Our robotics laboratory studies how insects coordinate their legs from the load that each leg feels.
We need a small six-legged walking robot that senses ground force at every leg, as a test bed for this work.

1. Quantity: two robots a year.
2. Each leg must report its vertical and its fore-and-aft ground force separately while walking. The ranges are at least 12 N vertically and 5 N fore and aft, either way. The reading must run through zero without a dead spot.
3. It must carry 500 g of extra equipment, strapped on at one end of the body, while it walks.
4. With that load it must walk at 10 mm/s or more on a flat laboratory floor, and its raised feet must clear a 15 mm strip.
5. A trial is ten minutes of walking without a rest.
6. It works on an existing test stage. With the legs in any position it must stay within 420 mm long and 320 mm wide, the supply cable apart.
7. One person lifts it on and off the stage by hand: at most 2.5 kg without the extra equipment.
8. Power comes by cable from our bench supply: 7.4 V, limited at 20 A, ending in an XT60 plug. The supply must not trip, even if every leg jams.
9. A stop on the robot, away from both ends, must cut the motors and leave the measurements running. The motors must also lose power if the controller hangs.
10. Students must be able to take off a leg, or change a force sensor, with hand tools and without taking the body apart.
11. Use is indoors, dry, at room temperature.

## Design

**What a foot has to bear**

The robot comes to about 2 kg, so with its load it weighs 2.5 × 9.81 = 24.5 N. How much of that one foot takes depends on the gait. If three feet stand at a time, one side rests on its middle foot alone, which bears half the weight, 12.3 N. If the legs step in pairs, two feet stay down on each side and share it. With the load at the far end I estimate 10.5 N on the worst foot, still to be tested. I choose stepping in pairs for laden walking, and size the structure for 13 N at a sole.

**Feeling the ground at the hip**

Load cells in the feet would read the force where it acts, but their wires would run down every moving link. Strain-gauged printed beams at the hip would creep, and need twelve amplifiers. I let each hip float on springs instead, and measure how far it moves.

Two level ball slides give fore-and-aft motion and two upright ones give vertical motion, each ±4 mm. Four springs act on each axis. They are 26 mm long free and 21 mm fitted. The 5 mm of preload exceeds the 4 mm of travel, so no spring goes slack as the force passes zero.

With nine coils and a shear modulus of 70 GPa, a level spring of 0.6 mm wire gives 0.38 N/mm and an upright one of 0.8 mm wire 1.07 N/mm. Four of each, over 4 mm, cover 6.1 N and 17 N. A slide potentiometer of 10 mm travel reads each axis, with 1 mm to spare at each end. A rubber sleeve takes the play out of its lever.

The price is friction. A foot's 13 N acts 107 mm outside the level slides, which stand 44 mm apart, so each takes 32 N across its balls. That will show as hysteresis, and each hip needs calibrating.

**Two servos and a parallelogram**

Three servos a leg would let the sole follow a straight line, but six more at 28 g add 168 g. Two servos are enough if the shank keeps its attitude by itself. One swings the leg about an upright axis; the other lifts two parallel links, 42 mm between pivots and 28 mm apart.

The sole therefore moves on an arc. Over a 30° stroke its sideways reach changes by 63 × (1 − cos 30°) = 8 mm, and the foot scrubs. I accept that and count it in the torque.

The robot stands with its links 35° below level, where the lever is 42 × cos 35° = 34.4 mm. Level links would ask 22% more torque for the weight, though less once scrubbing is counted, 0.44 against 0.49 N m. They would leave less room to step.

**Torque at each driven joint**

The servo stalls at 0.64 N m. I take 0.35 N m as its steady torque, about half of stall; that is an assumption.

- Lift: 10.5 N × 34.4 mm = 0.36 N m. Scrubbing at a friction of 0.5 adds 5.3 N × 24 mm, making 0.49 N m. These are peaks; over a gait cycle I estimate 0.25 to 0.34 N m, root mean square.
- Swing: 5.3 N × 63 mm = 0.33 N m.

The quickest move lifts a leg 40° in 0.3 s, or 133°/s, against 545°/s unloaded.

Each servo has an idler horn opposite its output, and each joint is held at both. On the swing axis, 13 N × 63 mm over horns 30.2 mm apart puts 27 N on each, instead of overhanging one output bearing. The undriven pivots each have two flanged 3 × 8 × 4 mm ball bearings on an M3 screw. Steel spacers clamp the inner rings, so no plastic lies in the clamp.

**Limiting the spine's twist**

A one-piece body would be over 300 mm long, and one broken lug would scrap it. I use three identical segments at 110 mm pitch on two 5 mm carbon rods.

A leg's roll on the spine is 13 N × 120 mm = 1.56 N m. The rods are only 9 mm apart, so it would load them with a couple of 173 N. Shape carries it instead. Two keyed tenons on each segment reach 12 mm into the next, and the couple becomes 53 N on each key, about 3.9 MPa. The 0.1 mm of play beside a key still allows ±0.4° at each joint. Split collars and clamp jaws fix the segments along the rods.

**Printing for two robots a year**

Two a year can't carry moulds, and the hips need pockets, pegs and screw seats on many faces. All the plastic pieces that we shape ourselves, apart from the circuit boards, are filament-printed ABS. Printing asks for three things:

- Layers run along the links, posts and shanks.
- Bearing, spacer and rod bores are reamed after printing.
- The inner carriages, servo holders, yokes, collars and horn plates are solid, because screws press on them.

Servos, ball slides, bearings, carbon rods, rubber foot caps and potentiometers are bought. The springs are coiled from stainless wire.

**Power, stop and leads**

Twelve stalled servos draw 12 × 1.3 = 15.6 A, and the logic 0.2 A: 117 W in all, within the supply's limit. Each side's servos have a 10 A fuse and one pole of a rocker switch in the tray's left wall, at the middle of the body. The logic is fed ahead of that switch. A transistor ahead of both servo rails conducts only while the controller holds it on, and a watchdog reset drops it.

The servo leads leave through the hollow idler pins, close to the joint axes, and run in free loops to the board on top. Each sensor lead is soldered at its sensor and plugs in at the board.

**Building it and taking it apart**

Each segment gets its slides, carriages, springs and empty servo holders on the bench. The segments and collars are then threaded on the rods and clamped. Each leg is built aside; its swing servo pushes into the holder and takes one screw from above and one from below. Riser, tray and board follow, then the fore-and-aft sensors and the leads.

A leg comes off with those two screws and its two plugs. The middle pair needs a short screwdriver under the tray, and the near legs' cable tie must be cut. A fore-and-aft sensor lifts out after one screw. A vertical one sits behind the inner carriage, so the leg, its holder, the four upright springs and that carriage come off first.

**Check against the brief**

1. Two a year: met, with no moulds.
2. Force ranges: met by calculation, 17 N against 12 and 6.1 N against 5. Whether friction in the slides and potentiometers leaves a dead spot at zero is to be tested; if it does, freer-running ones must replace them.
3. 500 g at one end: met for peak torque, 0.49 against 0.64 N m, at the far end and in the paired gait only. Strength is to be tested, since sideways scrubbing adds 5.3 N × 123 mm = 0.65 N m to a hip's roll. That makes 2.2 N m, with 76 N and 5.5 MPa on a spine key; the keys, slides and their screws must first be worked out for it. Three-foot stepping would ask 12.3 N × 34.4 mm = 0.42 N m, or 0.57 N m with scrubbing, above the steady torque.
4. Speed: met on geometry. A stroke of 63 mm × sin 30° = 31.5 mm in 2.4 s is 13 mm/s against 10, before any slip. Clearance: to be tested. The links raise a sole 28 mm; springs and spine twist leave an estimated 20 mm against 15.
5. Ten minutes: to be tested. With scrubbing, the estimated 0.34 N m is almost all of an assumed 0.35 N m. This is the weakest point of the design. Before release the floor's friction and the servo's steady torque must be measured; if they don't bear the sum out, the lift servos must be stronger.
6. Size: met, 381 mm long of 420, and 281 mm wide of 320 with the links level, their widest position.
7. Mass: met, about 2 kg of 2.5, to be confirmed on the scales.
8. Supply: met, 15.8 A of 20 with everything stalled, through an XT60 socket on the board.
9. Stop: met for the switch by the circuit as specified. Loss of motor power in a hang isn't shown: the fuses and transistor aren't drawn on the board yet, and must be. The controller's shut-off depends on firmware still to be written and tested.
10. Service: met for legs and fore-and-aft sensors. A vertical sensor takes longer, but is met too: only the hip is opened, and the spine stays together.
11. Indoors and dry: met; the servos and slides are unsealed.

design.py (build123d, millimetres) builds the pieces and their assembly, and ends with product, the parts list, where each made piece names the folder of its shop programs. Its other words: bodies: what moves as one, the first standing still; joins: how the copies of a body hold; joints: a tree, each at 0 in the pose drawn; stops: copies that meet at the end of a range; loops: pins that close a linkage; springs: their two ends; cables: drawn only; order: each copy with the way it comes from, and how far; show: about six seconds of the product at work; carries: the load of its use; yearly: how many are made in a year; spec: the ratings, loads, sizes and flows of such a product; drives: what moves each axis; tools: tool points with their payload; balances: it walks, flies, swims or balances. Part 1 of 3:

FILE: design.py
"""Six-legged research walker: three segments on two rods, each leg on a sprung, force-sensing hip."""
import math
from collections import defaultdict

from build123d import *


# x runs outward on a right leg, y along the spine away from the near end, z up.
# Body heights count from the rods' axis, hip and yoke heights from the swing servo's middle.

# Screw holes in prints
M2_CLEAR, M2_CLOSE, M2_PILOT, M2_HEAD = 2.4, 2.2, 1.6, 4.5
M25_CLEAR, M25_CLOSE, M25_HEAD = 2.9, 2.7, 5.4
M3_CLEAR, M3_PILOT = 3.4, 2.3
FLAT_HEAD, FLAT_SINK = 3.5, 0.4  # countersunk M2 heads, and how far they lie below the face
WASHER_D, WASHER_T, BIG_WASHER_D, BIG_WASHER_T = 5, 0.3, 6, 0.5  # for M2; for M2.5 and M3
M2_NUT_AF, M2_NUT_H, M25_NUT_AF, M25_NUT_H = 4, 1.6, 5, 2
PLAY = 0.15  # a side, where one piece is pushed into another
GRIP = 0.04  # how far the contacts and sleeves of bought parts are drawn into what they grip
LEAD_IN = 0.3

# Spine
PITCH = 110
ROD_D, ROD_X, ROD_BORE = 5, 4.5, 5.1  # rod as sold, within 0.05, slides through the reamed bores, and is then clamped
ROD_NEAR, ROD_L = -91, 380  # far ends
COLLAR_W, COLLAR_L, COLLAR_H, COLLAR_SLIT = 18, 10, 9, 0.8

# Segment
WEB_W, WEB_L, WEB_H = 16, 95, 62
THROAT_Y, THROAT_H = 22, 28  # the opening at each end, between the two beams
BOSS_W, BOSS_Y, BOSS_H = 20, 30, 12  # the rod boss, which bears on the collars
COLLAR_Y = BOSS_Y + COLLAR_L / 2
CLAMP_ROOT, CLAMP_Y, CLAMP_SLIT = 14, 26, 1.2  # a jaw under each end of the boss takes the rods' play out
SURGE_STOP_X, SURGE_STOP_L, SURGE_STOP_H = 14.6, 10, 8  # a dog that runs in a pocket of the outer carriage
LUG_W, LUG_Y, LUG_H = 40, 41, 16
NOSE_W, NOSE_Y = 23, 52.5
STEP_W = 19
GROOVE_W, GROOVE_H = 4, 1.5
TENON_W, TENON_Z, TENON_CLEAR, KEY_PLAY = 12, 7, 0.3, 0.1
TENON_END = PITCH - COLLAR_Y - COLLAR_L / 2 - 0.5
COLUMN_L = 76
DUCT_W, DUCT_H, DUCT_Z = 5.6, 8.6, 42
DECK_W, DECK_L, DECK_T, DECK_TOP = 40.5, 79, 3.2, 57.6
STRAP_X, STRAP_W, STRAP_SLOTS = 12.3, 4.5, ((27, 4.5), (12, 9))  # place along the spine, length
DECK_HOLE_X, DECK_HOLE_Y, DECK_PIN_Y = 15.5, 35, (14.5, 24.5, 35)

# Ball slides: a pressed channel and a block
RAIL_L, RAIL_W, RAIL_H, RAIL_T, RAIL_WALL, RAIL_HOLES = 70, 13, 4, 0.8, 1.1, 60
SLIDE_H, BLOCK_L, BLOCK_FLOOR, BLOCK_HOLES = 4.5, 36, 1.2, 14
RACE_Z, RACE_H, RACE_DEPTH = 2.5, 1.2, 0.4
RAIL_NICK_D, RAIL_NICK_X, RAIL_SCREW_DEPTH = 1.5, 31, 6
BLOCK_SINK = 2.4  # counterbores of the screws that go into the blocks
TRAVEL = 4  # each way
SURGE_Z, HEAVE_Y = 22, 11  # middles of the level and of the upright slides

# Springs
SPRING_L, SPRING_FREE, SPRING_COILS = 21, 26, 9  # free length
SURGE_SPRING_D, SURGE_WIRE, SURGE_SPRING_X = 7.5, 0.6, 16.5
HEAVE_SPRING_D, HEAVE_WIRE, HEAVE_SPRING_X, HEAVE_SPRING_Y = 8, 0.8, 27.5, 9
PEG_D, PEG_TIP, SURGE_PEG, HEAVE_PEG = 5.6, 0.9, 10, 5
LUG_PIP = 1.6  # centres a surge spring, and leaves 13.4 to pass it in at the slide's stop, where it is solid at 7.2

# Outer carriage
OUTER_BACK = WEB_W / 2 + SLIDE_H
OUTER_FLOOR, OUTER_FACE, LEDGE_X = 18.5, 22, 33
OUTER_L = 2 * (LUG_Y - SPRING_L)
OUTER_GAP, LEDGE_TOP, FOOT_BOTTOM, LIP_Z = 35.5, 42, -43, 39.5
RIM_W, RIM_H = 2, 1
WAIST_H = 20
CHANNEL_W, CHANNEL_FLOOR = 8.8, 16.5  # for the heave sensor
STOP_X, WIRE_WAY = 26, 4.4
NOTCH_W, NOTCH_X = 6, 26.5
SLOT_X, LIP_L = 15.9, 8

# Sensor board, slide sensor and its lead
PCB_T = 1.6
SENSOR_BOARD_L, SENSOR_BOARD_W = 40, 8.5
SENSOR_L, SENSOR_W, SENSOR_H, SENSOR_TRAVEL = 22, 7, 3.8, 10
LEVER_L, LEVER_T, LEVER_H = 2.4, 2, 3.6
SLEEVE_T, SLEEVE_L, SLEEVE_SQUEEZE = 0.8, 2.5, 0.4  # a rubber sleeve on the lever takes up its seat's tolerance
LEVER_SEAT = LEVER_L + 2 * SLEEVE_T - SLEEVE_SQUEEZE
FORK_RIB_X, FORK_RIB_T, FORK_RIB_H, FORK_LEAD = 11.2, 2.5, 6, 0.7
SENSOR_SCREW_X, SENSOR_SCREW_DEPTH = 14, 4  # two screws place a heave board within 0.3, of the 1 that the sensor has to spare
SOLDER_NUT_D, SOLDER_NUT_H, SOLDER_NUT_SPIGOT, SOLDER_NUT_SPIGOT_L, SOLDER_NUT_HOLE = 4.35, 1, 2.8, 1.4, 3  # M2 solder nut on a surge board's back, for one screw from outside
WIRE_PAD_X, WIRE_PAD_PITCH, WIRE_HOLE, WIRE_Z = 18.2, 1.5, 0.7, 1  # the lead is soldered through the board, and lies along it
SOLDER_L, SOLDER_H = 3.6, 1  # room for its joints
SEAL_L, SEAL_W, SEAL_H = 3.6, 7, 2.6  # hot melt that grips the lead's insulation
SENSOR_Z = OUTER_GAP + SENSOR_BOARD_W / 2

# Inner carriage and servo holder
HIP_Z = -2
SENSOR_SEATS = {"surge": ((SLOT_X + PCB_T, 0, SENSOR_Z), (-1, 0, 0), (0, 1, 0)),  # a board's middle, the way it faces, and the way to its lead
                "heave": ((CHANNEL_FLOOR, 0, HIP_Z), (1, 0, 0), (0, 0, 1))}
INNER_BACK = OUTER_FLOOR + SLIDE_H
INNER_FACE, INNER_L, INNER_H, INNER_CHAMFER = 41, 37, 36, 4
PLUG_D, PLUG_FLOOR, FLANGE_D, FLANGE_T = 32, 26.6, 35, 1.3
FLANGE_X = INNER_FACE + 0.2  # the plug seats on the bore's floor, not on its flange
HOLDER_SCREW_Z, HOLDER_SEAT = 7.5, 2
LOCK_BOSS_L, LOCK_BOSS_W, LOCK_BOSS_H = 7.5, 10, 3
DOG_Y, DOG_W, DOG_H = 11.8, 4.7, 3.5  # two dogs key the plug against the foot's fore-and-aft force
CHEEK_T, CHEEK_END, LIP_T, LIP_RISE, SERVO_SEAT = 1.5, 60.5, 1.2, 1.8, 2.5
SERVO_FIT = 0.1  # the pocket is filed to this push fit, which a screw from above and one from below close

# Servo Futaba RS303MR, 35.8 x 19.6 x 25: output horn on -z, idler horn and lead on +z
SERVO_W, SERVO_TAIL, SERVO_H = 19.6, 26, 25
SERVO_STEP, SERVO_TAIL_H = 10.5, 21
RIB_Y, RIB_W, RIB_FROM, RIB_TO = 5.8, 2.4, 16, 25
SERVO_SCREW_X, SERVO_THREAD = 19, 4
HORN_D, HORN_T, HORN_PCD = 16.8, 2.4, 12
HORN_FACE = SERVO_H / 2 + 0.2 + HORN_T  # the idler horn floats on its pin, and takes up the tolerance of a printed span
SHAFT_D, LEAD_BORE = 6, 4.6
HORN_HOLE = HORN_PCD / 2 * math.sqrt(0.5)
HORN_HOLES = [(x * HORN_HOLE, y * HORN_HOLE) for x in (1, -1) for y in (1, -1)]

# Servo ratings: steady and stalled N m, degrees a second unloaded, amperes stalled; steady is taken as about half of stall
VOLTS, SUPPLY_AMPS, LOGIC_AMPS = 7.4, 20, 0.2
SERVO_DRIVE = {"rated": 0.35, "peak": 0.64, "speed": 545}  # brushed motor, 3.9 mN m and 22700 rpm, through 250:1 at 65%
STALL_AMPS = 1.3

# Yoke and links
SWING_X = 57
LOCK_X = SWING_X - SERVO_SCREW_X  # the lock screw runs through carriage and plug into the swing servo
POST_X, POST_Y, POST_W, POST_BOSS_D, POST_BLEND = 18.5, 8.3, 5.4, 8, 2
UPPER_Z, LINK_GAP, LINK_L = -1, 28, 42
SPLAY, LIFT = 5.5, 40
LIFT_LOW, LIFT_HIGH, SWING_LIMIT = -40, 55, 35  # the angle limits that are stored in the servos
OVERRUN = 5  # the links are relieved so far past both limits, for horn play, print tolerance and overshoot
LOWER_X = POST_X + LINK_GAP * math.sin(math.radians(SPLAY))
LOWER_Z = UPPER_Z - LINK_GAP * math.cos(math.radians(SPLAY))
YOKE_W, YOKE_BACK, YOKE_BOTTOM, YOKE_ROOF_W, YOKE_ROOF_END = 27.6, -7, -41.5, 23, 23.5
YOKE_SIDE_END, YOKE_NOTCH_R = 19, 10.2
HORN_SEAT = 1.8  # wall under a yoke screw's head, which lies 0.4 below the lift servo's pocket
SIDE_SEAT = 2.8  # and under a side screw's
YOKE_SCREWS = ((0, HORN_PCD / 2), (0, -HORN_PCD / 2), (HORN_PCD / 2, 0))
PLATE_T, PLATE_R, PLATE_CORNER, PLATE_WAIST_R, CABLE_HOLE, CABLE_SLOT = 3.2, 8.5, 3, 20, 5.4, 2.6
ARM_T, ARM_R, ARM_END = 3, 8.7, 21.5
BAR_FROM, BAR_R, BAR_SCREW_X = 12.8, 14.8, 17.4
LINK_H, NECK_W, NECK_FROM, NECK_BLEND, FLARE_FROM, FLARE_TO = 12.6, 11, 18, 4, 26.5, 32.5
FORK_W, FORK_GAP, FORK_FROM, FORK_END = 20, 11.2, 31, 51.5
TONGUE_H, EYE_R = 10, 5.8
POST_SPAN = 2 * POST_Y + POST_W
SPACER_D, SPACER_BORE, SPACER_SEAT = 4.5, 3.1, 4.45  # steel spacers, pressed through the lugs, clamp a pivot's inner rings

# Flanged ball bearing F693ZZ, 3 x 8 x 4, two to a pivot
BEARING_BORE, BEARING_D, BEARING_W, BEARING_FLANGE_D, BEARING_FLANGE_T, BEARING_INNER_D = 3, 8, 4, 9.5, 0.9, 4.7
BEARING_SEAT = 7.95  # reamed, for a press fit
EYE_T = 2 * (BEARING_W - BEARING_FLANGE_T) - 0.2  # thin by a print's tolerance, so that the inner rings always meet

# Shank, from its lower pivot
SHANK_TOP, SHANK_BOTTOM, SHANK_IN, SHANK_LOBE_R = 35.6, -36, -4.5, 7.4
SPINE_RIB_X, SPINE_RIB_T, SPINE_RIB_W = 9.2, 3.6, 10
FOOT_X, SOCKET_R, SOCKET_TOP, CONE_TOP, CONE_R = 1, 9.3, -20.5, -12.5, 3
SHOULDER_R, RIB_BLEND = 8, 0.9
FOOT_BORE_TOP, SET_Z, SET_NUT_X, SET_BOSS_X, SET_BOSS_W, SET_BOSS_H = -15.5, -23, 9.4, 13.6, 11, 14
SOLE_Z, CAP_D, CAP_BORE, CAP_L, CAP_FLOOR, FOOT_ROD_L = -68.5, 8, 4.6, 15, 2.5, 48

# Height of the rods above the floor, with the six soles on it
SPINE_Z = CAP_D / 2 - (HIP_Z + LOWER_Z + LINK_L * math.sin(math.radians(LIFT)) + FOOT_X * math.sin(math.radians(SPLAY)) + (SOLE_Z + CAP_D / 2) * math.cos(math.radians(SPLAY)))

# Riser and tray, on the middle segment
RISER_H, RISER_WALL, RISER_POST_D = 10, 2.4, 7
TRAY_Z = DECK_TOP + RISER_H
TRAY_W, TRAY_L, TRAY_H, TRAY_WALL, TRAY_FLOOR, TRAY_CORNER = 84, 126, 15.4, 2.4, 3.2, 4
WINDOW_X, WINDOW_W, WINDOWS = 28.5, 17, ((1, -27.5, 49), (1, 20, 34), (-1, -24.5, 55))  # side, place along the spine, length
STAND_X, STAND_Y, STAND_SEAT, STAND_L, STAND_AF = 35.5, (-57.5, 43), 5, 15, 5.5
SWITCH_Y, SWITCH_Z, SWITCH_PANEL_W, SWITCH_PANEL_H, SWITCH_PANEL_T = 22, 14.5, 38, 29, 1.8  # the stop, in the left wall, away from both decks

# Rocker switch 31 x 25, two poles
ROCKER_L, ROCKER_W, ROCKER_RIM, ROCKER_CUT_L, ROCKER_CUT_W, ROCKER_DEPTH = 31, 25, 2.2, 28.5, 22, 17
ROCKER_TAB_W, ROCKER_TAB_T, ROCKER_TAB_L, ROCKER_TILT = 6.3, 0.8, 9, 8
ROCKER_TABS = {"right out": (10, 5.5), "right in": (0, 5.5), "left in": (10, -5.5), "left out": (0, -5.5)}  # in the order of the plug's pins
RECEPTACLE_L = 17

# Main board, about the middle segment's centre
BOARD_W, BOARD_NEAR, BOARD_FAR, BOARD_TOP = 78, -77, 48, 101
BOARD_HOLE, PIN_HOLE, GRID, PIN = 3.2, 1, 2.54, 0.64
CORNER_HOLES = [(side * STAND_X, BOARD_NEAR + 4) for side in (1, -1)]
XH_X, XH_Y, XH_STEP, XH_PITCH = 26, -62, 7.62, 2.5  # JST XH
XH_L, XH_W, XH_H, XH_PLUG_TOP, XH_PIN_TOP = 9.9, 5.75, 7, 9.8, 6.4
XH_SEAL_H = 3.5  # hot melt round the wires of each plug
SERVO_PLUG_X, SERVO_PLUG_Y, SERVO_PLUG_STEP, SERVO_PLUG_H, HEADER_H = {1: -8, -1: -19}, -10, 5.08, 14, 2.54
HEADER_PIN, SOCKET_H = 6, 8.5
MUX_X, MUX_Y, MUX_W, MUX_L, MUX_ROWS = 5, -38, 17.8, 40.6, 15.24
MBED_X, MBED_Y, MBED_W, MBED_L, MBED_ROWS = 15, 10.5, 26, 54, 22.86
VH_X, VH_Y, VH_PITCH, VH_HOLE, VH_PIN = -4, 41.5, 3.96, 1.7, 1.14  # JST VH, four ways: the stop switch's plug, on top at the far edge
VH_L, VH_FRONT, VH_BACK, VH_BASE, VH_PIN_TOP, VH_PLUG_TOP = 15.8, -2, 4.8, 3.2, 10.9, 16.5
VH_WALL_L, VH_WALL_H, VH_WALL_Y, VH_LEDGE_Y, VH_LEDGE_Z, VH_LATCH_W, VH_LATCH_T = 13.4, 9.4, -3.2, -3.7, 7.5, 5, 1
SWITCH_PINS = {name: (VH_X + (1.5 - k) * VH_PITCH, VH_Y) for k, name in enumerate(ROCKER_TABS)}
XT60_X, XT60_Y, XT60_PITCH, XT60_HOLE = -22, BOARD_FAR - 15.5, 7.2, 2.7  # supply socket XT60PW-M
XT60_W, XT60_H, XT60_BACK, XT60_MOUTH, XT60_PEG_X, XT60_PEG_Y, XT60_PIN = 15.5, 8.3, 2.6, 16.35, 6.75, 6, 3.5
MODULE_ROWS = [(MUX_X - MUX_ROWS / 2, MUX_Y, 8), (MUX_X + MUX_ROWS / 2, MUX_Y, 16), (MBED_X - MBED_ROWS / 2, MBED_Y, 20), (MBED_X + MBED_ROWS / 2, MBED_Y, 20)]
SENSOR_SOCKETS = {(side, k): (side * XH_X, XH_Y + k * XH_STEP) for side in (1, -1) for k in range(6)}
SERVO_HEADERS = {(side, k): (SERVO_PLUG_X[side], SERVO_PLUG_Y + k * SERVO_PLUG_STEP) for side in (1, -1) for k in range(6)}
STANDS = [(side * STAND_X, y) for side in (1, -1) for y in STAND_Y]

# Harness
SERVO_WIRE, SENSOR_WIRE, POWER_WIRE = 1.2, 1, 2.3  # 26, 28 and 16 AWG
LOOP_R = 7.5  # bends in the stop switch's wires
TIE_D, TIE_W, TIE_T = 5.8, 2.5, 1
WRAP_D, WRAP_T, WRAP_L, WRAP_PITCH = 3.9, 0.5, 28, 4

LEGS = {"near right": (1, 0, -13), "near left": (-1, 0, 2), "middle right": (1, 1, 0), "middle left": (-1, 1, 1), "far right": (1, 2, 18), "far left": (-1, 2, 0)}

UP = (Align.CENTER, Align.CENTER, Align.MIN)
DOWN = (Align.CENTER, Align.CENTER, Align.MAX)
BOTH = (1, -1)


def along(origin, way, x_dir=None):
    """The place at origin whose z points that way."""
    return Plane(origin, x_dir=x_dir, z_dir=way).location


def block(x, y, z):
    """A box between limits; a single number is a width about the middle."""
    x, y, z = (sorted(v) if isinstance(v, tuple) else (-v / 2, v / 2) for v in (x, y, z))
    return Solid.make_box(x[1] - x[0], y[1] - y[0], z[1] - z[0], Plane((x[0], y[0], z[0])))


def round_bar(d, start, way, length):
    """A cylinder from start, for pegs and holes."""
    return Solid.make_cylinder(d / 2, length, Plane(start, z_dir=way))


def bore(d, start, way, length):
    """A through hole with a lead-in at each end."""
    r = d / 2
    section = [(0, 0), (r + LEAD_IN, 0), (r, LEAD_IN), (r, length - LEAD_IN), (r + LEAD_IN, length), (0, length)]
    return along(start, way) * Solid.revolve(Face(Wire.make_polygon([(x, 0, z) for x, z in section])), 360, Axis.Z)


def peg(start, way, length):
    """A spring's peg, with a tip that leads the coil on."""
    r = PEG_D / 2
    section = [(0, 0), (r, 0), (r, length - PEG_TIP), (r - PEG_TIP, length), (0, length)]
    return along(start, way) * Solid.revolve(Face(Wire.make_polygon([(x, 0, z) for x, z in section])), 360, Axis.Z)


def row(count, pitch=GRID):
    return [(k - (count - 1) / 2) * pitch for k in range(count)]


# ---------------------------------------------------------------- body

def make_segment():
    with BuildPart() as segment:
        with BuildSketch(Plane.YZ):  # web with an upper and a lower beam, and the column
            Rectangle(WEB_L, WEB_H)
            with Locations((0, (WEB_H / 2 + DECK_TOP - DECK_T) / 2)):
                Rectangle(COLUMN_L, DECK_TOP - DECK_T - WEB_H / 2)
            with Locations(*[(end * (THROAT_Y + WEB_L / 2), 0) for end in BOTH]):
                Rectangle(WEB_L, THROAT_H, mode=Mode.SUBTRACT)
        extrude(amount=WEB_W / 2, both=True)
        with BuildSketch(Plane.XZ):
            RectangleRounded(BOSS_W, BOSS_H, 2)
        extrude(amount=BOSS_Y, both=True)
        for level in BOTH:  # spring lugs and noses
            with BuildPart() as lugs:
                with BuildSketch(Plane.XY.offset(level * SURGE_Z)):
                    for end in BOTH:
                        with Locations((0, end * (LUG_Y + WEB_L / 2) / 2)):
                            Rectangle(LUG_W, WEB_L / 2 - LUG_Y)
                        with Locations((0, end * (LUG_Y + NOSE_Y) / 2)):
                            Rectangle(NOSE_W, NOSE_Y - LUG_Y)
                extrude(amount=LUG_H / 2, both=True)
                fillet(lugs.edges(), 0.8)
        add([block(STEP_W, (end * COLUMN_L / 2, end * WEB_L / 2), (level * THROAT_H / 2, level * WEB_H / 2)) for end in BOTH for level in BOTH])
        add([peg((side * SURGE_SPRING_X, end * LUG_Y, level * SURGE_Z), (0, -end, 0), LUG_PIP) for side in BOTH for end in BOTH for level in BOTH])
        add(block(2 * SURGE_STOP_X, SURGE_STOP_L, SURGE_STOP_H))
        with BuildSketch(Plane.XY.offset(DECK_TOP)):  # deck with its strap slots
            RectangleRounded(DECK_W, DECK_L, 1)
            for y, length in STRAP_SLOTS:
                with GridLocations(2 * STRAP_X, 2 * y, 2, 2):
                    Rectangle(STRAP_W, length, mode=Mode.SUBTRACT)
            with GridLocations(2 * DECK_HOLE_X, DECK_HOLE_Y, 2, 3):
                Circle(M2_CLEAR / 2, mode=Mode.SUBTRACT)
        extrude(amount=-DECK_T)
        chamfer(segment.faces().sort_by(Axis.Z)[-1].outer_wire().edges(), 0.5)
        with Locations(*[(0, end * y, DECK_TOP) for y in DECK_PIN_Y for end in BOTH]):
            Hole(M2_CLEAR / 2, DECK_T)
        add(block(DUCT_W, COLUMN_L, (DUCT_Z - DUCT_H / 2, DUCT_Z + DUCT_H / 2)), mode=Mode.SUBTRACT)
        for level in BOTH:  # a groove at the near end of each beam, and a tenon with its key at the far end
            beam = THROAT_H / 2
            add(block(GROOVE_W, (-THROAT_Y, -NOSE_Y), (level * beam, level * (beam + GROOVE_H))), mode=Mode.SUBTRACT)
            add(block(TENON_W, (LUG_Y, NOSE_Y), (level * TENON_Z, level * (beam + GROOVE_H))))
            for wide, top in ((TENON_W, beam), (GROOVE_W - 2 * KEY_PLAY, beam + GROOVE_H)):
                with BuildPart() as tenon:
                    add(block(wide, (NOSE_Y, TENON_END), (level * TENON_Z, level * (top - TENON_CLEAR))))
                    chamfer(tenon.faces().sort_by(Axis.Y)[-1].edges(), 2 * LEAD_IN)
        add([bore(ROD_BORE, (side * ROD_X, -BOSS_Y, 0), (0, 1, 0), 2 * BOSS_Y) for side in BOTH], mode=Mode.SUBTRACT)
        for end in BOTH:  # clamp jaws, with the holes of their screws
            add(block(BOSS_W, (end * CLAMP_ROOT, end * BOSS_Y), CLAMP_SLIT), mode=Mode.SUBTRACT)
            add(block(WEB_W, (end * CLAMP_ROOT, end * THROAT_Y), (-BOSS_H / 2 - CLAMP_SLIT, -BOSS_H / 2)), mode=Mode.SUBTRACT)
            add(round_bar(M25_CLOSE, (0, end * CLAMP_Y, -BOSS_H / 2), (0, 0, 1), BOSS_H), mode=Mode.SUBTRACT)
            add(round_bar(BIG_WASHER_D + 0.5, (0, end * CLAMP_Y, -WEB_H / 2), (0, 0, 1), (WEB_H - THROAT_H) / 2), mode=Mode.SUBTRACT)
        with BuildSketch(Plane.XY.offset(BOSS_H / 2)):  # pockets of their nuts
            with GridLocations(0, 2 * CLAMP_Y, 1, 2):
                RegularPolygon(M25_NUT_AF / 2 + PLAY, 6, major_radius=False)
        extrude(amount=-M25_NUT_H, mode=Mode.SUBTRACT)
        add([round_bar(M2_PILOT, (side * WEB_W / 2, end * RAIL_HOLES / 2, level * SURGE_Z), (-side, 0, 0), RAIL_SCREW_DEPTH)
             for side in BOTH for end in BOTH for level in BOTH], mode=Mode.SUBTRACT)
        add([round_bar(M2_HEAD + 0.5, (0, end * COLLAR_Y, -WEB_H / 2), (0, 0, 1), (WEB_H - THROAT_H) / 2) for end in BOTH], mode=Mode.SUBTRACT)  # way to the collars' screws
        with BuildSketch(Plane.YZ):  # forks for the surge sensors' levers, which come in from above
            mouth, top, floor = LEVER_SEAT / 2, SENSOR_Z + FORK_RIB_H / 2, SENSOR_Z - LEVER_T / 2 - SLEEVE_T
            with Locations((0, SENSOR_Z)):
                Rectangle(LEVER_SEAT + 2 * FORK_RIB_T, FORK_RIB_H)
            half = [(mouth, floor), (mouth, top - FORK_LEAD), (mouth + FORK_LEAD, top)]
            Polygon(*half, *[(-y, z) for y, z in half[::-1]], align=None, mode=Mode.SUBTRACT)
        forks = extrude(amount=FORK_RIB_X, both=True, mode=Mode.PRIVATE)
        add(forks - block(WEB_W, COLUMN_L, (0, DECK_TOP)))
    return segment.part


def make_collar():
    with BuildPart() as collar:
        with BuildSketch(Plane.XZ):
            RectangleRounded(COLLAR_W, COLLAR_H, 1)
            Rectangle(2 * ROD_X, COLLAR_SLIT, mode=Mode.SUBTRACT)  # the screw draws this slit shut
        extrude(amount=COLLAR_L / 2, both=True)
        add([bore(ROD_BORE, (side * ROD_X, -COLLAR_L / 2, 0), (0, 1, 0), COLLAR_L) for side in BOTH], mode=Mode.SUBTRACT)
        Hole(M2_CLOSE / 2)
        with BuildSketch(Plane.XY.offset(COLLAR_H / 2)):  # pocket of the M2 nut
            RegularPolygon(M2_NUT_AF / 2 + PLAY, 6, major_radius=False, rotation=30)
        extrude(amount=-M2_NUT_H, mode=Mode.SUBTRACT)
    return collar.part


def make_rod(length):
    with BuildPart() as rod:
        Cylinder(ROD_D / 2, length, align=UP)
        chamfer(rod.edges().filter_by(GeomType.CIRCLE), 0.3)
    return rod.part


def make_riser():
    with BuildPart() as riser:
        with BuildSketch():
            Rectangle(2 * DECK_HOLE_X + RISER_WALL, 2 * DECK_HOLE_Y + RISER_WALL)
            Rectangle(2 * DECK_HOLE_X - RISER_WALL, 2 * DECK_HOLE_Y - RISER_WALL, mode=Mode.SUBTRACT)
            with GridLocations(2 * DECK_HOLE_X, 2 * DECK_HOLE_Y, 2, 2):
                Circle(RISER_POST_D / 2)
                Circle(M2_CLEAR / 2, mode=Mode.SUBTRACT)
        extrude(amount=RISER_H)
    return riser.part


def make_tray():
    with BuildPart() as tray:
        with BuildSketch():
            RectangleRounded(TRAY_W, TRAY_L, TRAY_CORNER)
        extrude(amount=TRAY_H)
        chamfer(tray.edges().filter_by(Plane.XY), 0.5)
        with BuildSketch(Plane.XY.offset(TRAY_FLOOR)):
            RectangleRounded(TRAY_W - 2 * TRAY_WALL, TRAY_L - 2 * TRAY_WALL, TRAY_CORNER - TRAY_WALL)
        extrude(amount=TRAY_H, mode=Mode.SUBTRACT)
        with BuildSketch(Plane.YZ.offset(-TRAY_W / 2)):  # panel of the stop switch
            with Locations((SWITCH_Y, (TRAY_FLOOR + SWITCH_PANEL_H) / 2)):
                RectangleRounded(SWITCH_PANEL_W, SWITCH_PANEL_H - TRAY_FLOOR, 2)
        extrude(amount=TRAY_WALL)
        with Locations((-TRAY_W / 2, SWITCH_Y, SWITCH_Z)):  # rocker switch cut-out 28.5 x 22, 0.2 longer for a panel over 1.5, and seats of its snaps
            add(block((0, TRAY_WALL), ROCKER_CUT_L + 0.2, ROCKER_CUT_W), mode=Mode.SUBTRACT)
            add(block((SWITCH_PANEL_T, TRAY_WALL), ROCKER_L, ROCKER_CUT_W), mode=Mode.SUBTRACT)
        with Locations(*[(x, y, TRAY_FLOOR) for x, y in STANDS]):
            Cylinder(4.5, STAND_SEAT - TRAY_FLOOR, align=UP)
        with BuildSketch():
            for side, y, length in WINDOWS:  # the leads come up through these
                with Locations((side * WINDOW_X, y)):
                    RectangleRounded(WINDOW_W, length, 3)
            with GridLocations(0, 2 * STRAP_SLOTS[0][0] / 3, 1, 4):
                Rectangle(STRAP_W, STRAP_SLOTS[1][1])
            with GridLocations(2 * DECK_HOLE_X, 2 * DECK_HOLE_Y, 2, 2):
                Circle(M2_CLEAR / 2)
            with Locations(*STANDS):
                Circle(M3_CLEAR / 2)
        extrude(amount=STAND_SEAT, mode=Mode.SUBTRACT)
    return tray.part


# ---------------------------------------------------------------- hip

def make_outer_carriage():
    with BuildPart() as carriage:
        with BuildSketch(Plane.XZ):  # plate with the ledge above and the foot below
            Polygon((OUTER_BACK, -LIP_Z), (SLOT_X, -LIP_Z), (SLOT_X, -OUTER_GAP - 1), (OUTER_FLOOR, -OUTER_GAP - 1), (OUTER_FLOOR, FOOT_BOTTOM),
                    (LEDGE_X, FOOT_BOTTOM), (LEDGE_X, -OUTER_GAP), (OUTER_FACE, -OUTER_GAP), (OUTER_FACE, OUTER_GAP), (LEDGE_X, OUTER_GAP), (LEDGE_X, LEDGE_TOP),
                    (SLOT_X + PCB_T + RIM_W, LEDGE_TOP), (SLOT_X + PCB_T + RIM_W, LEDGE_TOP + RIM_H), (SLOT_X + PCB_T, LEDGE_TOP + RIM_H), (SLOT_X + PCB_T, OUTER_GAP),
                    (OUTER_BACK, OUTER_GAP), align=None)
        extrude(amount=OUTER_L / 2, both=True)
        add(block((NOTCH_X, LEDGE_X), NOTCH_W, (FOOT_BOTTOM, LEDGE_TOP)), mode=Mode.SUBTRACT)
        fillet(carriage.edges().filter_by(Axis.Z).group_by(Axis.X)[-1], 1)
        add(block((OUTER_BACK, SLOT_X - PLAY), (-OUTER_L / 2, LIP_L - OUTER_L / 2), (OUTER_GAP, LIP_Z)))  # lip of the sensor board's slot
        pocket = 2 * (HEAVE_Y + RAIL_W / 2 + PLAY)
        add(block((OUTER_FLOOR, OUTER_FACE), pocket, 2 * OUTER_GAP), mode=Mode.SUBTRACT)  # seat of the upright slides
        add([block((OUTER_BACK, OUTER_FACE), (end * pocket / 2, end * OUTER_L / 2), WAIST_H) for end in BOTH], mode=Mode.SUBTRACT)
        low, high = HIP_Z - INNER_H / 2 - TRAVEL, HIP_Z + INNER_H / 2 + TRAVEL
        add(block((CHANNEL_FLOOR, OUTER_FLOOR), CHANNEL_W, (HIP_Z - SENSOR_BOARD_L / 2 - PLAY, OUTER_GAP)), mode=Mode.SUBTRACT)  # its end is the heave board's shoulder
        add(block((OUTER_BACK, SURGE_STOP_X + 2 * PLAY), SURGE_STOP_L + 2 * TRAVEL, SURGE_STOP_H + 1), mode=Mode.SUBTRACT)  # its ends stop the surge
        add(block((CHANNEL_FLOOR, STOP_X), CHANNEL_W - 2 * PLAY, (-OUTER_GAP, low)))  # stops of the inner carriage
        add([block((CHANNEL_FLOOR, STOP_X), (end * WIRE_WAY / 2, end * CHANNEL_W / 2), (high, OUTER_GAP)) for end in BOTH])
        add([peg((SURGE_SPRING_X, end * OUTER_L / 2, level * SURGE_Z), (0, end, 0), SURGE_PEG) for end in BOTH for level in BOTH])
        with Locations(*[along(*seat) for seat in SENSOR_SEATS.values()]):  # under each sensor board: room for its solder
            add(block((WIRE_PAD_X - SOLDER_L / 2, WIRE_PAD_X + SOLDER_L / 2), SENSOR_BOARD_W, (-SOLDER_H, 0)), mode=Mode.SUBTRACT)
        with Locations(along(*SENSOR_SEATS["heave"])):
            add([round_bar(M2_PILOT, (end * SENSOR_SCREW_X, 0, 0), (0, 0, -1), SENSOR_SCREW_DEPTH) for end in BOTH], mode=Mode.SUBTRACT)
        with BuildSketch(Plane.YZ.offset(SLOT_X + PCB_T)):  # the surge board's nut drops down this slot, and is screwed from the ledge's notch
            with Locations((0, SENSOR_Z + SENSOR_BOARD_W / 2)):
                SlotCenterToCenter(SENSOR_BOARD_W, SOLDER_NUT_D + 2 * PLAY, rotation=90)
        extrude(amount=SOLDER_NUT_H, mode=Mode.SUBTRACT)
        add(round_bar(M2_CLEAR, (NOTCH_X, 0, SENSOR_Z), (-1, 0, 0), NOTCH_X - SLOT_X - PCB_T), mode=Mode.SUBTRACT)
        add([round_bar(HEAVE_SPRING_D + 0.6, (HEAVE_SPRING_X, end * HEAVE_SPRING_Y, HIP_Z + level * INNER_H / 2), (0, 0, level), SPRING_L)
             for end in BOTH for level in BOTH], mode=Mode.SUBTRACT)
        for end in BOTH:
            for level in BOTH:
                with Locations(along((OUTER_FLOOR, end * BLOCK_HOLES / 2, level * SURGE_Z), (1, 0, 0))):
                    CounterBoreHole(M2_CLEAR / 2, M2_HEAD / 2, BLOCK_SINK, OUTER_FLOOR - OUTER_BACK)
                add(round_bar(M2_PILOT, (OUTER_BACK, end * HEAVE_Y, level * RAIL_HOLES / 2), (1, 0, 0), OUTER_FLOOR - OUTER_BACK), mode=Mode.SUBTRACT)
    return carriage.part


def make_outer_carriage_left():
    with BuildPart() as carriage:
        add(mirror(make_outer_carriage(), about=Plane.XZ, mode=Mode.PRIVATE))
    return carriage.part


def make_inner_carriage():
    with BuildPart() as carriage:
        add(block((INNER_BACK, INNER_FACE), INNER_L, INNER_H))
        chamfer(carriage.edges().filter_by(Axis.X).group_by(Axis.Z)[-1], INNER_CHAMFER)
        chamfer(carriage.faces().sort_by(Axis.X)[-1].edges(), 0.5)
        with BuildPart() as boss:
            add(block((INNER_FACE - 0.5 - LOCK_BOSS_L, INNER_FACE - 0.5), LOCK_BOSS_W, (INNER_H / 2, INNER_H / 2 + LOCK_BOSS_H)))
            fillet(boss.edges().filter_by(Axis.X).group_by(Axis.Z)[-1], 1.2)
        add([peg((HEAVE_SPRING_X, end * HEAVE_SPRING_Y, level * INNER_H / 2), (0, 0, level), HEAVE_PEG) for end in BOTH for level in BOTH])
        with Locations(along((INNER_FACE, 0, 0), (1, 0, 0))):
            CounterSinkHole(PLUG_D / 2 + PLAY, PLUG_D / 2 + 0.6, INNER_FACE - PLUG_FLOOR, 90)
        add(block((PLUG_FLOOR, INNER_FACE - 1), LOCK_BOSS_W, (PLUG_D / 2, PLUG_D / 2 + 1)))  # land on which the plug bears, where the foot presses it
        add([round_bar(M2_CLEAR, (PLUG_FLOOR, end * HEAVE_Y, level * BLOCK_HOLES / 2), (-1, 0, 0), PLUG_FLOOR - INNER_BACK) for end in BOTH for level in BOTH], mode=Mode.SUBTRACT)
        add([block((PLUG_FLOOR, PLUG_FLOOR + DOG_H), (end * DOG_Y, end * (PLUG_D / 2 + 1)), DOG_W) for end in BOTH])
        with BuildSketch(Plane.YZ.offset(INNER_BACK)) as seat:  # for the heave sensor's lever
            Rectangle(LEVER_T + 2 * SLEEVE_T - SLEEVE_SQUEEZE, LEVER_SEAT)
        extrude(amount=PLUG_FLOOR - INNER_BACK, mode=Mode.SUBTRACT)
        extrude(Plane.YZ.offset(INNER_BACK + LEAD_IN) * seat.sketch_local, amount=-LEAD_IN, taper=-45, mode=Mode.SUBTRACT)
        with BuildSketch(Plane.YZ.offset(INNER_BACK)):  # the holder's nuts are pushed into these
            with GridLocations(0, 2 * HOLDER_SCREW_Z, 1, 2):
                RegularPolygon(M25_NUT_AF / 2 + PLAY / 3, 6, major_radius=False)
        extrude(amount=M25_NUT_H, mode=Mode.SUBTRACT)
        add([round_bar(M25_CLOSE, (INNER_BACK, 0, level * HOLDER_SCREW_Z), (1, 0, 0), PLUG_FLOOR - INNER_BACK) for level in BOTH], mode=Mode.SUBTRACT)
        add(round_bar(M2_CLEAR, (LOCK_X, 0, 0), (0, 0, 1), INNER_H), mode=Mode.SUBTRACT)
        with BuildSketch():  # way to the swing servo's lower screw
            with Locations((INNER_FACE, 0)):
                SlotCenterToCenter(2 * (INNER_FACE - LOCK_X), WASHER_D + 0.6)
        extrude(amount=-INNER_H / 2, mode=Mode.SUBTRACT)
    return carriage.part


def make_servo_holder():
    tail, step, face, lip = SWING_X - SERVO_TAIL, SWING_X - SERVO_STEP - PLAY, FLANGE_X + FLANGE_T, SERVO_H / 2 + LIP_T
    with BuildPart() as holder:
        with BuildSketch(Plane.XZ):  # roof and floor, which slope from the flange down to the servo
            Polygon((face, -lip - LIP_RISE), (step, -lip), (step, lip), (face, lip + LIP_RISE), align=None)
        extrude(amount=SERVO_W / 2 + PLAY, both=True)
        add(round_bar(FLANGE_D - 1, (face, 0, 0), (1, 0, 0), step - face), mode=Mode.INTERSECT)
        with BuildSketch(Plane.XY):  # plug and flange
            Polygon((PLUG_FLOOR, 0), (PLUG_FLOOR, PLUG_D / 2 - 0.6), (PLUG_FLOOR + 0.6, PLUG_D / 2), (FLANGE_X, PLUG_D / 2), (FLANGE_X, FLANGE_D / 2),
                    (face - 0.4, FLANGE_D / 2), (face, FLANGE_D / 2 - 0.4), (face, 0), align=None)
        revolve(axis=Axis.X)
        add(block((FLANGE_X, CHEEK_END), SERVO_W + 2 * (PLAY + CHEEK_T), SERVO_TAIL_H + 1))
        add(block((step, CHEEK_END), SERVO_W + 2 * PLAY, 2 * lip), mode=Mode.SUBTRACT)
        add(block((tail, CHEEK_END), SERVO_W + 2 * PLAY, (-SERVO_TAIL_H / 2 - SERVO_FIT, SERVO_TAIL_H / 2)), mode=Mode.SUBTRACT)
        mouth = [edge for edge in holder.edges().filter_by(Axis.Y).filter_by_position(Axis.X, step - 0.01, step + 0.01) if abs(edge.center().Z) < SERVO_H / 2 and edge.length > SERVO_W]
        chamfer(mouth, LEAD_IN)
        add([block((tail, CHEEK_END), (end * (RIB_Y - RIB_W / 2 - PLAY), end * (RIB_Y + RIB_W / 2 + PLAY)), SERVO_H + 0.2) for end in BOTH], mode=Mode.SUBTRACT)
        add([block((PLUG_FLOOR, PLUG_FLOOR + DOG_H + 2 * PLAY), (end * (DOG_Y - 2 * PLAY), end * PLUG_D), DOG_W + 2 * PLAY) for end in BOTH], mode=Mode.SUBTRACT)
        add([block((PLUG_FLOOR, PLUG_FLOOR + BLOCK_SINK), (end * (HEAVE_Y - M2_HEAD / 2), end * PLUG_D), (level * (BLOCK_HOLES - M2_HEAD) / 2, level * (BLOCK_HOLES + M2_HEAD) / 2))
             for end in BOTH for level in BOTH], mode=Mode.SUBTRACT)  # room for the heads of the block screws
        with Locations(*[along((tail, 0, level * HOLDER_SCREW_Z), (1, 0, 0)) for level in BOTH]):
            CounterBoreHole(M25_CLEAR / 2, M25_HEAD / 2, tail - PLUG_FLOOR - HOLDER_SEAT, tail - PLUG_FLOOR)
        with Locations(along((LOCK_X, 0, -PLUG_D / 2), (0, 0, -1))):
            CounterBoreHole(M2_CLEAR / 2, WASHER_D / 2 + 0.2, (PLUG_D - SERVO_TAIL_H) / 2 - SERVO_SEAT, PLUG_D)
    return holder.part


def make_spring(d, wire):
    with BuildPart() as spring:
        Cylinder(d / 2, SPRING_L, align=UP)
        Cylinder(d / 2 - wire, SPRING_L, align=UP, mode=Mode.SUBTRACT)
    return spring.part


def make_surge_spring():
    return make_spring(SURGE_SPRING_D, SURGE_WIRE)


def make_heave_spring():
    return make_spring(HEAVE_SPRING_D, HEAVE_WIRE)


def make_slide_rail():
    inside = RAIL_W - 2 * RAIL_WALL
    with BuildPart() as rail:
        add(block(RAIL_L, RAIL_W, (0, RAIL_H)))
        chamfer(rail.edges().filter_by(Axis.X).group_by(Axis.Z)[0], 0.5)
        add(block(RAIL_L, inside, (RAIL_T, RAIL_H)), mode=Mode.SUBTRACT)
        add(block(RAIL_L, inside + 2 * RACE_DEPTH, (RACE_Z - RACE_H / 2, RACE_Z + RACE_H / 2)), mode=Mode.SUBTRACT)
        add([block((end * (BLOCK_L / 2 + 6.5), end * (BLOCK_L / 2 + 7.5)), 5, (RAIL_T, RAIL_H - 1)) for end in BOTH])  # end tabs
        with GridLocations(RAIL_HOLES, 0, 2, 1):
            Hole(M2_CLEAR / 2)
        add([round_bar(RAIL_NICK_D, (end * RAIL_NICK_X, -RAIL_W / 2, RAIL_H - RAIL_NICK_D / 3), (0, 1, 0), RAIL_W) for end in BOTH], mode=Mode.SUBTRACT)
    return rail.part


def make_slide_block():
    wide = RAIL_W - 2 * RAIL_WALL - 0.1
    with BuildPart() as carriage:
        add(block(BLOCK_L, wide, (BLOCK_FLOOR, SLIDE_H)))
        add(block(BLOCK_L, wide + 2 * RACE_DEPTH, (RACE_Z - RACE_H / 2 + 0.05, RACE_Z + RACE_H / 2 - 0.05)))  # rows of balls
        with GridLocations(BLOCK_HOLES, 0, 2, 1):
            Hole(1)
    return carriage.part


def make_sensor_board():
    with BuildPart() as board:
        Box(SENSOR_BOARD_L, SENSOR_BOARD_W, PCB_T, align=UP)
        with GridLocations(2 * SENSOR_SCREW_X, 0, 2, 1):
            Hole(M2_CLOSE / 2)
        Hole(SOLDER_NUT_HOLE / 2)
        with Locations(*[(WIRE_PAD_X, y) for y in row(3, WIRE_PAD_PITCH)]):
            Hole(WIRE_HOLE / 2)
    return board.part


def make_solder_nut():
    with BuildPart() as nut:
        Cylinder(SOLDER_NUT_D / 2, SOLDER_NUT_H, align=DOWN)
        Cylinder(SOLDER_NUT_SPIGOT / 2, SOLDER_NUT_SPIGOT_L, align=UP)
        Hole(1)
    return nut.part


def make_sensor_body():
    with BuildPart() as body:
        Box(SENSOR_L, SENSOR_W, SENSOR_H, align=UP)
        add(block(SENSOR_TRAVEL + 5, 4.1, (1, SENSOR_H - 0.8)), mode=Mode.SUBTRACT)
        add(block(SENSOR_TRAVEL + LEVER_L, LEVER_T + 0.1, (1, SENSOR_H)), mode=Mode.SUBTRACT)
    return body.part


def make_sensor_lever():
    with BuildPart() as lever:
        add(block(4.8, 4, (1.05, SENSOR_H - 0.85)))
        add(block(LEVER_L, LEVER_T, (1.05, SENSOR_H + LEVER_H)))
    return lever.part


def make_lever_sleeve():
    with BuildPart() as sleeve:
        with BuildSketch():
            RectangleRounded(LEVER_L + 2 * SLEEVE_T, LEVER_T + 2 * SLEEVE_T, SLEEVE_T)
            Rectangle(LEVER_L - GRIP, LEVER_T - GRIP, mode=Mode.SUBTRACT)
        extrude(amount=-SLEEVE_L)
    return sleeve.part


def make_lead_seal():
    with BuildPart() as seal:
        Box(SEAL_L, SEAL_W, SEAL_H, align=UP)
        fillet(seal.edges().filter_by(Axis.Z) + seal.edges().group_by(Axis.Z)[-1], 0.8)
        add([round_bar(SENSOR_WIRE + 0.1, (-SENSOR_WIRE, y, WIRE_Z), (1, 0, 0), SEAL_L) for y in row(3, WIRE_PAD_PITCH)], mode=Mode.SUBTRACT)
    return seal.part


# ---------------------------------------------------------------- servo

def make_servo_case():
    with BuildPart() as case:
        with BuildSketch():
            with Locations(((SERVO_W / 2 - SERVO_TAIL) / 2, 0)):
                outline = Rectangle(SERVO_TAIL + SERVO_W / 2, SERVO_W)
            fillet(outline.vertices().group_by(Axis.X)[-1], 8)
        extrude(amount=SERVO_H / 2, both=True)
        chamfer(case.edges().filter_by(Plane.XY), 0.5)
        add([block((-SERVO_TAIL, -SERVO_STEP), SERVO_W, (level * SERVO_TAIL_H / 2, level * SERVO_H / 2)) for level in BOTH], mode=Mode.SUBTRACT)
        add([block((-RIB_TO, -RIB_FROM), (end * (RIB_Y - RIB_W / 2), end * (RIB_Y + RIB_W / 2)), SERVO_H - 0.2) for end in BOTH])
        for z in (-7, 7):  # seams between lid, middle and floor
            with BuildSketch(Plane.XY.offset(z)):
                with Locations(((SERVO_W / 2 - SERVO_TAIL) / 2, 0)):
                    Rectangle(SERVO_TAIL + SERVO_W, SERVO_W + 2)
                    inner = Rectangle(SERVO_TAIL + SERVO_W / 2 - 0.5, SERVO_W - 0.5, mode=Mode.SUBTRACT)
                fillet(inner.vertices().group_by(Axis.X)[-1], 7.8)
            extrude(amount=0.3, mode=Mode.SUBTRACT)
        add(round_bar(SHAFT_D, (0, 0, 0), (0, 0, 1), HORN_FACE - 0.1))  # hollow pin of the idler horn
        add(round_bar(LEAD_BORE, (0, 0, SERVO_H / 2 - 3), (0, 0, 1), 6), mode=Mode.SUBTRACT)
        add(round_bar(SHAFT_D + 0.1, (0, 0, -SERVO_H / 2), (0, 0, 1), 6), mode=Mode.SUBTRACT)
        add([round_bar(2, (-SERVO_SCREW_X, 0, level * SERVO_TAIL_H / 2), (0, 0, -level), SERVO_THREAD) for level in BOTH], mode=Mode.SUBTRACT)
    return case.part


def make_servo_output():
    with BuildPart() as output:
        add(round_bar(HORN_D, (0, 0, -HORN_FACE), (0, 0, 1), HORN_T))
        add(round_bar(SHAFT_D, (0, 0, -HORN_FACE), (0, 0, 1), HORN_FACE - SERVO_H / 2 + 5.9))
        with PolarLocations(HORN_PCD / 2, 4, 45):
            Hole(1)
    return output.part


def make_servo_idler():
    with BuildPart() as idler:
        add(round_bar(HORN_D, (0, 0, HORN_FACE), (0, 0, -1), HORN_T))
        Hole(SHAFT_D / 2 + 0.05, 2 * HORN_FACE)
        with PolarLocations(HORN_PCD / 2, 4, 45):
            Hole(1, 2 * HORN_FACE)
    return idler.part

# ---------------------------------------------------------------- leg

def make_yoke():
    tail, step = LOWER_X - SERVO_TAIL, LOWER_X - SERVO_STEP - PLAY
    roof = LOWER_Z + SERVO_W / 2 + PLAY
    with BuildPart() as yoke:
        add(block((YOKE_BACK, YOKE_SIDE_END), YOKE_W, (YOKE_BOTTOM, -HORN_FACE)))  # box round the lift servo
        fillet(yoke.edges().filter_by(Axis.X).group_by(Axis.Z)[-1], 3)
        fillet(yoke.faces().sort_by(Axis.X)[0].edges(), 1.2)
        with BuildPart() as top:
            add(block((step - 1, YOKE_ROOF_END), YOKE_ROOF_W, (roof, -HORN_FACE)))
            fillet(top.edges().filter_by(Axis.Y).group_by(Axis.X)[-1].sort_by(Axis.Z)[-1], 2.2)
        with BuildSketch():
            with Locations(*[(POST_X, side * POST_Y) for side in BOTH]):
                RectangleRounded(POST_W, POST_W, 0.6)
        extrude(amount=HORN_FACE, both=True)
        with BuildSketch(Plane.XZ):  # blends from the posts' backs into the roof
            back = POST_X - POST_W / 2
            with Locations((back - POST_BLEND, POST_BLEND - HORN_FACE)):
                Rectangle(POST_BLEND + 1, POST_BLEND, align=(Align.MIN, Align.MAX))
                Circle(POST_BLEND, mode=Mode.SUBTRACT)
        blend = extrude(amount=POST_W / 2 - 0.6, both=True, mode=Mode.PRIVATE)
        with Locations(*[(0, side * POST_Y, 0) for side in BOTH]):
            add(blend)
        add([round_bar(POST_BOSS_D, (POST_X, side * (POST_Y - POST_W / 2), UPPER_Z), (0, side, 0), POST_W) for side in BOTH])
        add(bore(SPACER_SEAT, (POST_X, -POST_SPAN / 2, UPPER_Z), (0, 1, 0), POST_SPAN), mode=Mode.SUBTRACT)
        with Locations(*[(POST_X, side * POST_Y, HORN_FACE) for side in BOTH]):
            Hole(M2_PILOT / 2, 7)
        add(block((tail, step), SERVO_TAIL_H + 0.2, (LOWER_Z - SERVO_W / 2 - PLAY, roof)), mode=Mode.SUBTRACT)
        add(block((step, YOKE_ROOF_END), SERVO_H + 2 * PLAY, (LOWER_Z - SERVO_W / 2 - PLAY, roof)), mode=Mode.SUBTRACT)
        add(block((step + 2, YOKE_ROOF_END), YOKE_W, (YOKE_BOTTOM, LOWER_Z)), mode=Mode.SUBTRACT)
        add(round_bar(2 * YOKE_NOTCH_R, (LOWER_X, -YOKE_W / 2, LOWER_Z), (0, 1, 0), YOKE_W), mode=Mode.SUBTRACT)
        for level in BOTH:  # windows for the servo's ribs, and the grooves that lead to them
            rib = (LOWER_Z + level * (RIB_Y - RIB_W / 2 - PLAY), LOWER_Z + level * (RIB_Y + RIB_W / 2 + PLAY))
            add(block((LOWER_X - RIB_TO - PLAY, LOWER_X - RIB_FROM + PLAY), YOKE_W, rib), mode=Mode.SUBTRACT)
            add(block((LOWER_X - RIB_FROM, step), SERVO_H + 0.2, rib), mode=Mode.SUBTRACT)
        with Locations(*[along((LOWER_X - SERVO_SCREW_X, end * YOKE_W / 2, LOWER_Z), (0, end, 0)) for end in BOTH]):
            CounterBoreHole(M2_CLEAR / 2, M2_HEAD / 2, (YOKE_W - SERVO_TAIL_H) / 2 - SIDE_SEAT, YOKE_W / 2)
        with Locations(*[along((x, y, YOKE_BOTTOM), (0, 0, -1)) for x, y in YOKE_SCREWS]):  # horn screws, reached through the floor
            CounterBoreHole(M2_CLOSE / 2, M2_HEAD / 2, -YOKE_BOTTOM - HORN_FACE - HORN_SEAT, -YOKE_BOTTOM)
    return yoke.part


def make_top_plate():
    with BuildPart() as plate:
        with BuildSketch() as outline:
            Circle(PLATE_R)
            end, half = POST_X + POST_W / 2, POST_Y + PLATE_CORNER
            Polygon((0, -PLATE_R), (PLATE_R - 1, -PLATE_R), (end - PLATE_CORNER, -half), (end, -half), (end, half), (end - PLATE_CORNER, half), (PLATE_R - 1, PLATE_R), (0, PLATE_R), align=None)
            fillet(outline.vertices().filter_by_position(Axis.X, PLATE_R - 1.1, PLATE_R - 0.9), PLATE_WAIST_R)
            fillet(outline.vertices().filter_by_position(Axis.X, end - PLATE_CORNER - 0.1, end - PLATE_CORNER + 0.1), PLATE_CORNER)
            fillet(outline.vertices().group_by(Axis.X)[-1], 2)
        extrude(amount=PLATE_T)
        fillet(plate.edges().group_by(Axis.Z)[-1], 0.6)
        Hole(CABLE_HOLE / 2)
        add(block((-PLATE_R, 0), CABLE_SLOT, (0, PLATE_T)), mode=Mode.SUBTRACT)  # the lead is laid in through this
        with Locations(*[(POST_X, side * POST_Y) for side in BOTH], *HORN_HOLES):
            with Locations((0, 0, PLATE_T)):
                Hole(FLAT_HEAD / 2 + 0.1, FLAT_SINK - 0.1)
            with Locations((0, 0, PLATE_T - FLAT_SINK + 0.1)):
                CounterSinkHole(M2_CLOSE / 2, FLAT_HEAD / 2 + 0.1, PLATE_T, 90)
    return plate.part


def fork(start):
    """A link's neck, flare and fork from start outward, with the seats of its pivot's spacers."""
    with BuildPart(mode=Mode.PRIVATE) as link:
        with BuildSketch() as plan:
            half = [(start, NECK_W / 2), (FLARE_FROM, NECK_W / 2), (FLARE_TO, FORK_W / 2), (FORK_END, FORK_W / 2), (FORK_END, FORK_GAP / 2), (FORK_FROM, FORK_GAP / 2)]
            Polygon(*[(x, -y) for x, y in half], *half[::-1], align=None)
            fillet(plan.vertices().filter_by_position(Axis.X, FLARE_FROM - 0.1, FLARE_FROM + 0.1), 5)
            fillet(plan.vertices().filter_by_position(Axis.X, FLARE_TO - 0.1, FLARE_TO + 0.1), 1.6)
            fillet(plan.vertices().filter_by_position(Axis.X, FORK_FROM - 0.1, FORK_FROM + 0.1), 1)
            fillet(plan.vertices().group_by(Axis.X)[0], 2.2)
            fillet(plan.vertices().group_by(Axis.X)[-1], 1.3)
        extrude(amount=LINK_H / 2, both=True)
        fillet(link.edges().group_by(Axis.Z)[0] + link.edges().group_by(Axis.Z)[-1], 1.1)
        add(bore(SPACER_SEAT, (LINK_L, -FORK_W / 2, 0), (0, 1, 0), FORK_W), mode=Mode.SUBTRACT)
    return link.part


def shank_on_link(lift):
    """The shank's place, seen from a link that stands at that angle."""
    return Pos(LINK_L, 0, 0) * Rot(0, lift - SPLAY, 0)


def shank_room(lift, reach):
    """What the shank's web, from a pivot as far as reach, takes from the throat of a link's fork at that angle."""
    with BuildPart(mode=Mode.PRIVATE) as room:
        with Locations(shank_on_link(lift)):
            add(block((SHANK_IN - 0.6, 0), EYE_T + 1.2, (reach, 0)))
    return room.part


def make_upper_link():
    with BuildPart() as link:
        with BuildSketch(Plane.XZ):
            Circle(EYE_R)
            with Locations(((NECK_FROM + 3) / 2, 0)):
                Rectangle(NECK_FROM + 3, TONGUE_H)
        extrude(amount=EYE_T / 2, both=True)
        add(bore(BEARING_SEAT, (0, -EYE_T / 2, 0), (0, 1, 0), EYE_T), mode=Mode.SUBTRACT)
        add(fork(NECK_FROM))
        add(shank_room(LIFT_HIGH + OVERRUN, SOCKET_TOP), mode=Mode.SUBTRACT)
    return link.part


def arm_outline():
    """The side of the lower link, from the horn to the crossbar."""
    with BuildSketch(mode=Mode.PRIVATE) as arm:
        Circle(ARM_R)
        with Locations((ARM_END / 2, 0)):
            Rectangle(ARM_END, 2 * ARM_R)
        Circle(CABLE_HOLE / 2, mode=Mode.SUBTRACT)
        with PolarLocations(HORN_PCD / 2, 4, 45):
            Circle(M2_CLOSE / 2, mode=Mode.SUBTRACT)
    return arm.sketch


def make_lower_link():
    at_full_lift = Rot(0, LIFT_HIGH + OVERRUN, 0)
    with BuildPart() as link:
        with BuildSketch(Plane.XZ):  # crossbar, hollowed to pass round the servo and the yoke
            with Locations(((BAR_FROM + ARM_END) / 2, 0)):
                Rectangle(ARM_END - BAR_FROM, 2 * ARM_R)
            Circle(BAR_R, mode=Mode.SUBTRACT)
        extrude(amount=HORN_FACE, both=True)
        with Locations(at_full_lift):  # relief for the posts
            add(block((-BAR_R, POST_X + POST_W / 2 - LOWER_X + 0.5), 2 * HORN_FACE, (0, 2 * BAR_R)), mode=Mode.SUBTRACT)
        extrude(Plane.XZ.offset(-HORN_FACE) * arm_outline(), amount=ARM_T, dir=(0, 1, 0))
        with BuildSketch(Plane.YZ.offset(ARM_END)):  # hollow blend from the crossbar into the neck
            RectangleRounded(NECK_W + 2 * NECK_BLEND, 2 * ARM_R - 1, 4)
        with BuildSketch(Plane.YZ.offset(ARM_END + NECK_BLEND / 2)):
            RectangleRounded(NECK_W + NECK_BLEND / 2, LINK_H + 1, 2.5)
        with BuildSketch(Plane.YZ.offset(FLARE_FROM)):
            RectangleRounded(NECK_W - 0.4, LINK_H - 0.4, 1.5)
        loft()
        add(fork(ARM_END - 3.5))
        add([shank_room(LIFT_HIGH + OVERRUN, SOCKET_TOP), shank_room(LIFT_LOW - OVERRUN, LINK_GAP)], mode=Mode.SUBTRACT)
        with Locations(shank_on_link(LIFT_HIGH + OVERRUN) * Pos(FOOT_X, 0, SOCKET_TOP + 0.3)):  # relief for the shank's socket
            Cylinder(SOCKET_R + 0.6, SOCKET_TOP - SHANK_BOTTOM, align=DOWN, mode=Mode.SUBTRACT)
            Cone(SOCKET_R + 0.6, CONE_R + 0.6, CONE_TOP - SOCKET_TOP, align=UP, mode=Mode.SUBTRACT)
        add(round_bar(M3_PILOT + 4.2, (BAR_SCREW_X, -HORN_FACE, 0), (0, 1, 0), 9))  # boss of the idler plate's screw
        add(round_bar(M3_PILOT, (BAR_SCREW_X, -HORN_FACE, 0), (0, 1, 0), 9), mode=Mode.SUBTRACT)
    return link.part


def make_lower_link_left():
    with BuildPart() as link:
        add(mirror(make_lower_link(), about=Plane.XZ, mode=Mode.PRIVATE))
    return link.part


def make_idler_plate():
    with BuildPart() as plate:
        extrude(arm_outline(), amount=ARM_T)
        chamfer(plate.faces().sort_by(Axis.Z)[-1].outer_wire().edges(), 0.4)
        add(block((-ARM_R, 0), CABLE_SLOT, (0, ARM_T)), mode=Mode.SUBTRACT)  # the lead is laid in through this
        with Locations((BAR_SCREW_X, 0)):
            Hole(M3_CLEAR / 2)
    return plate.part
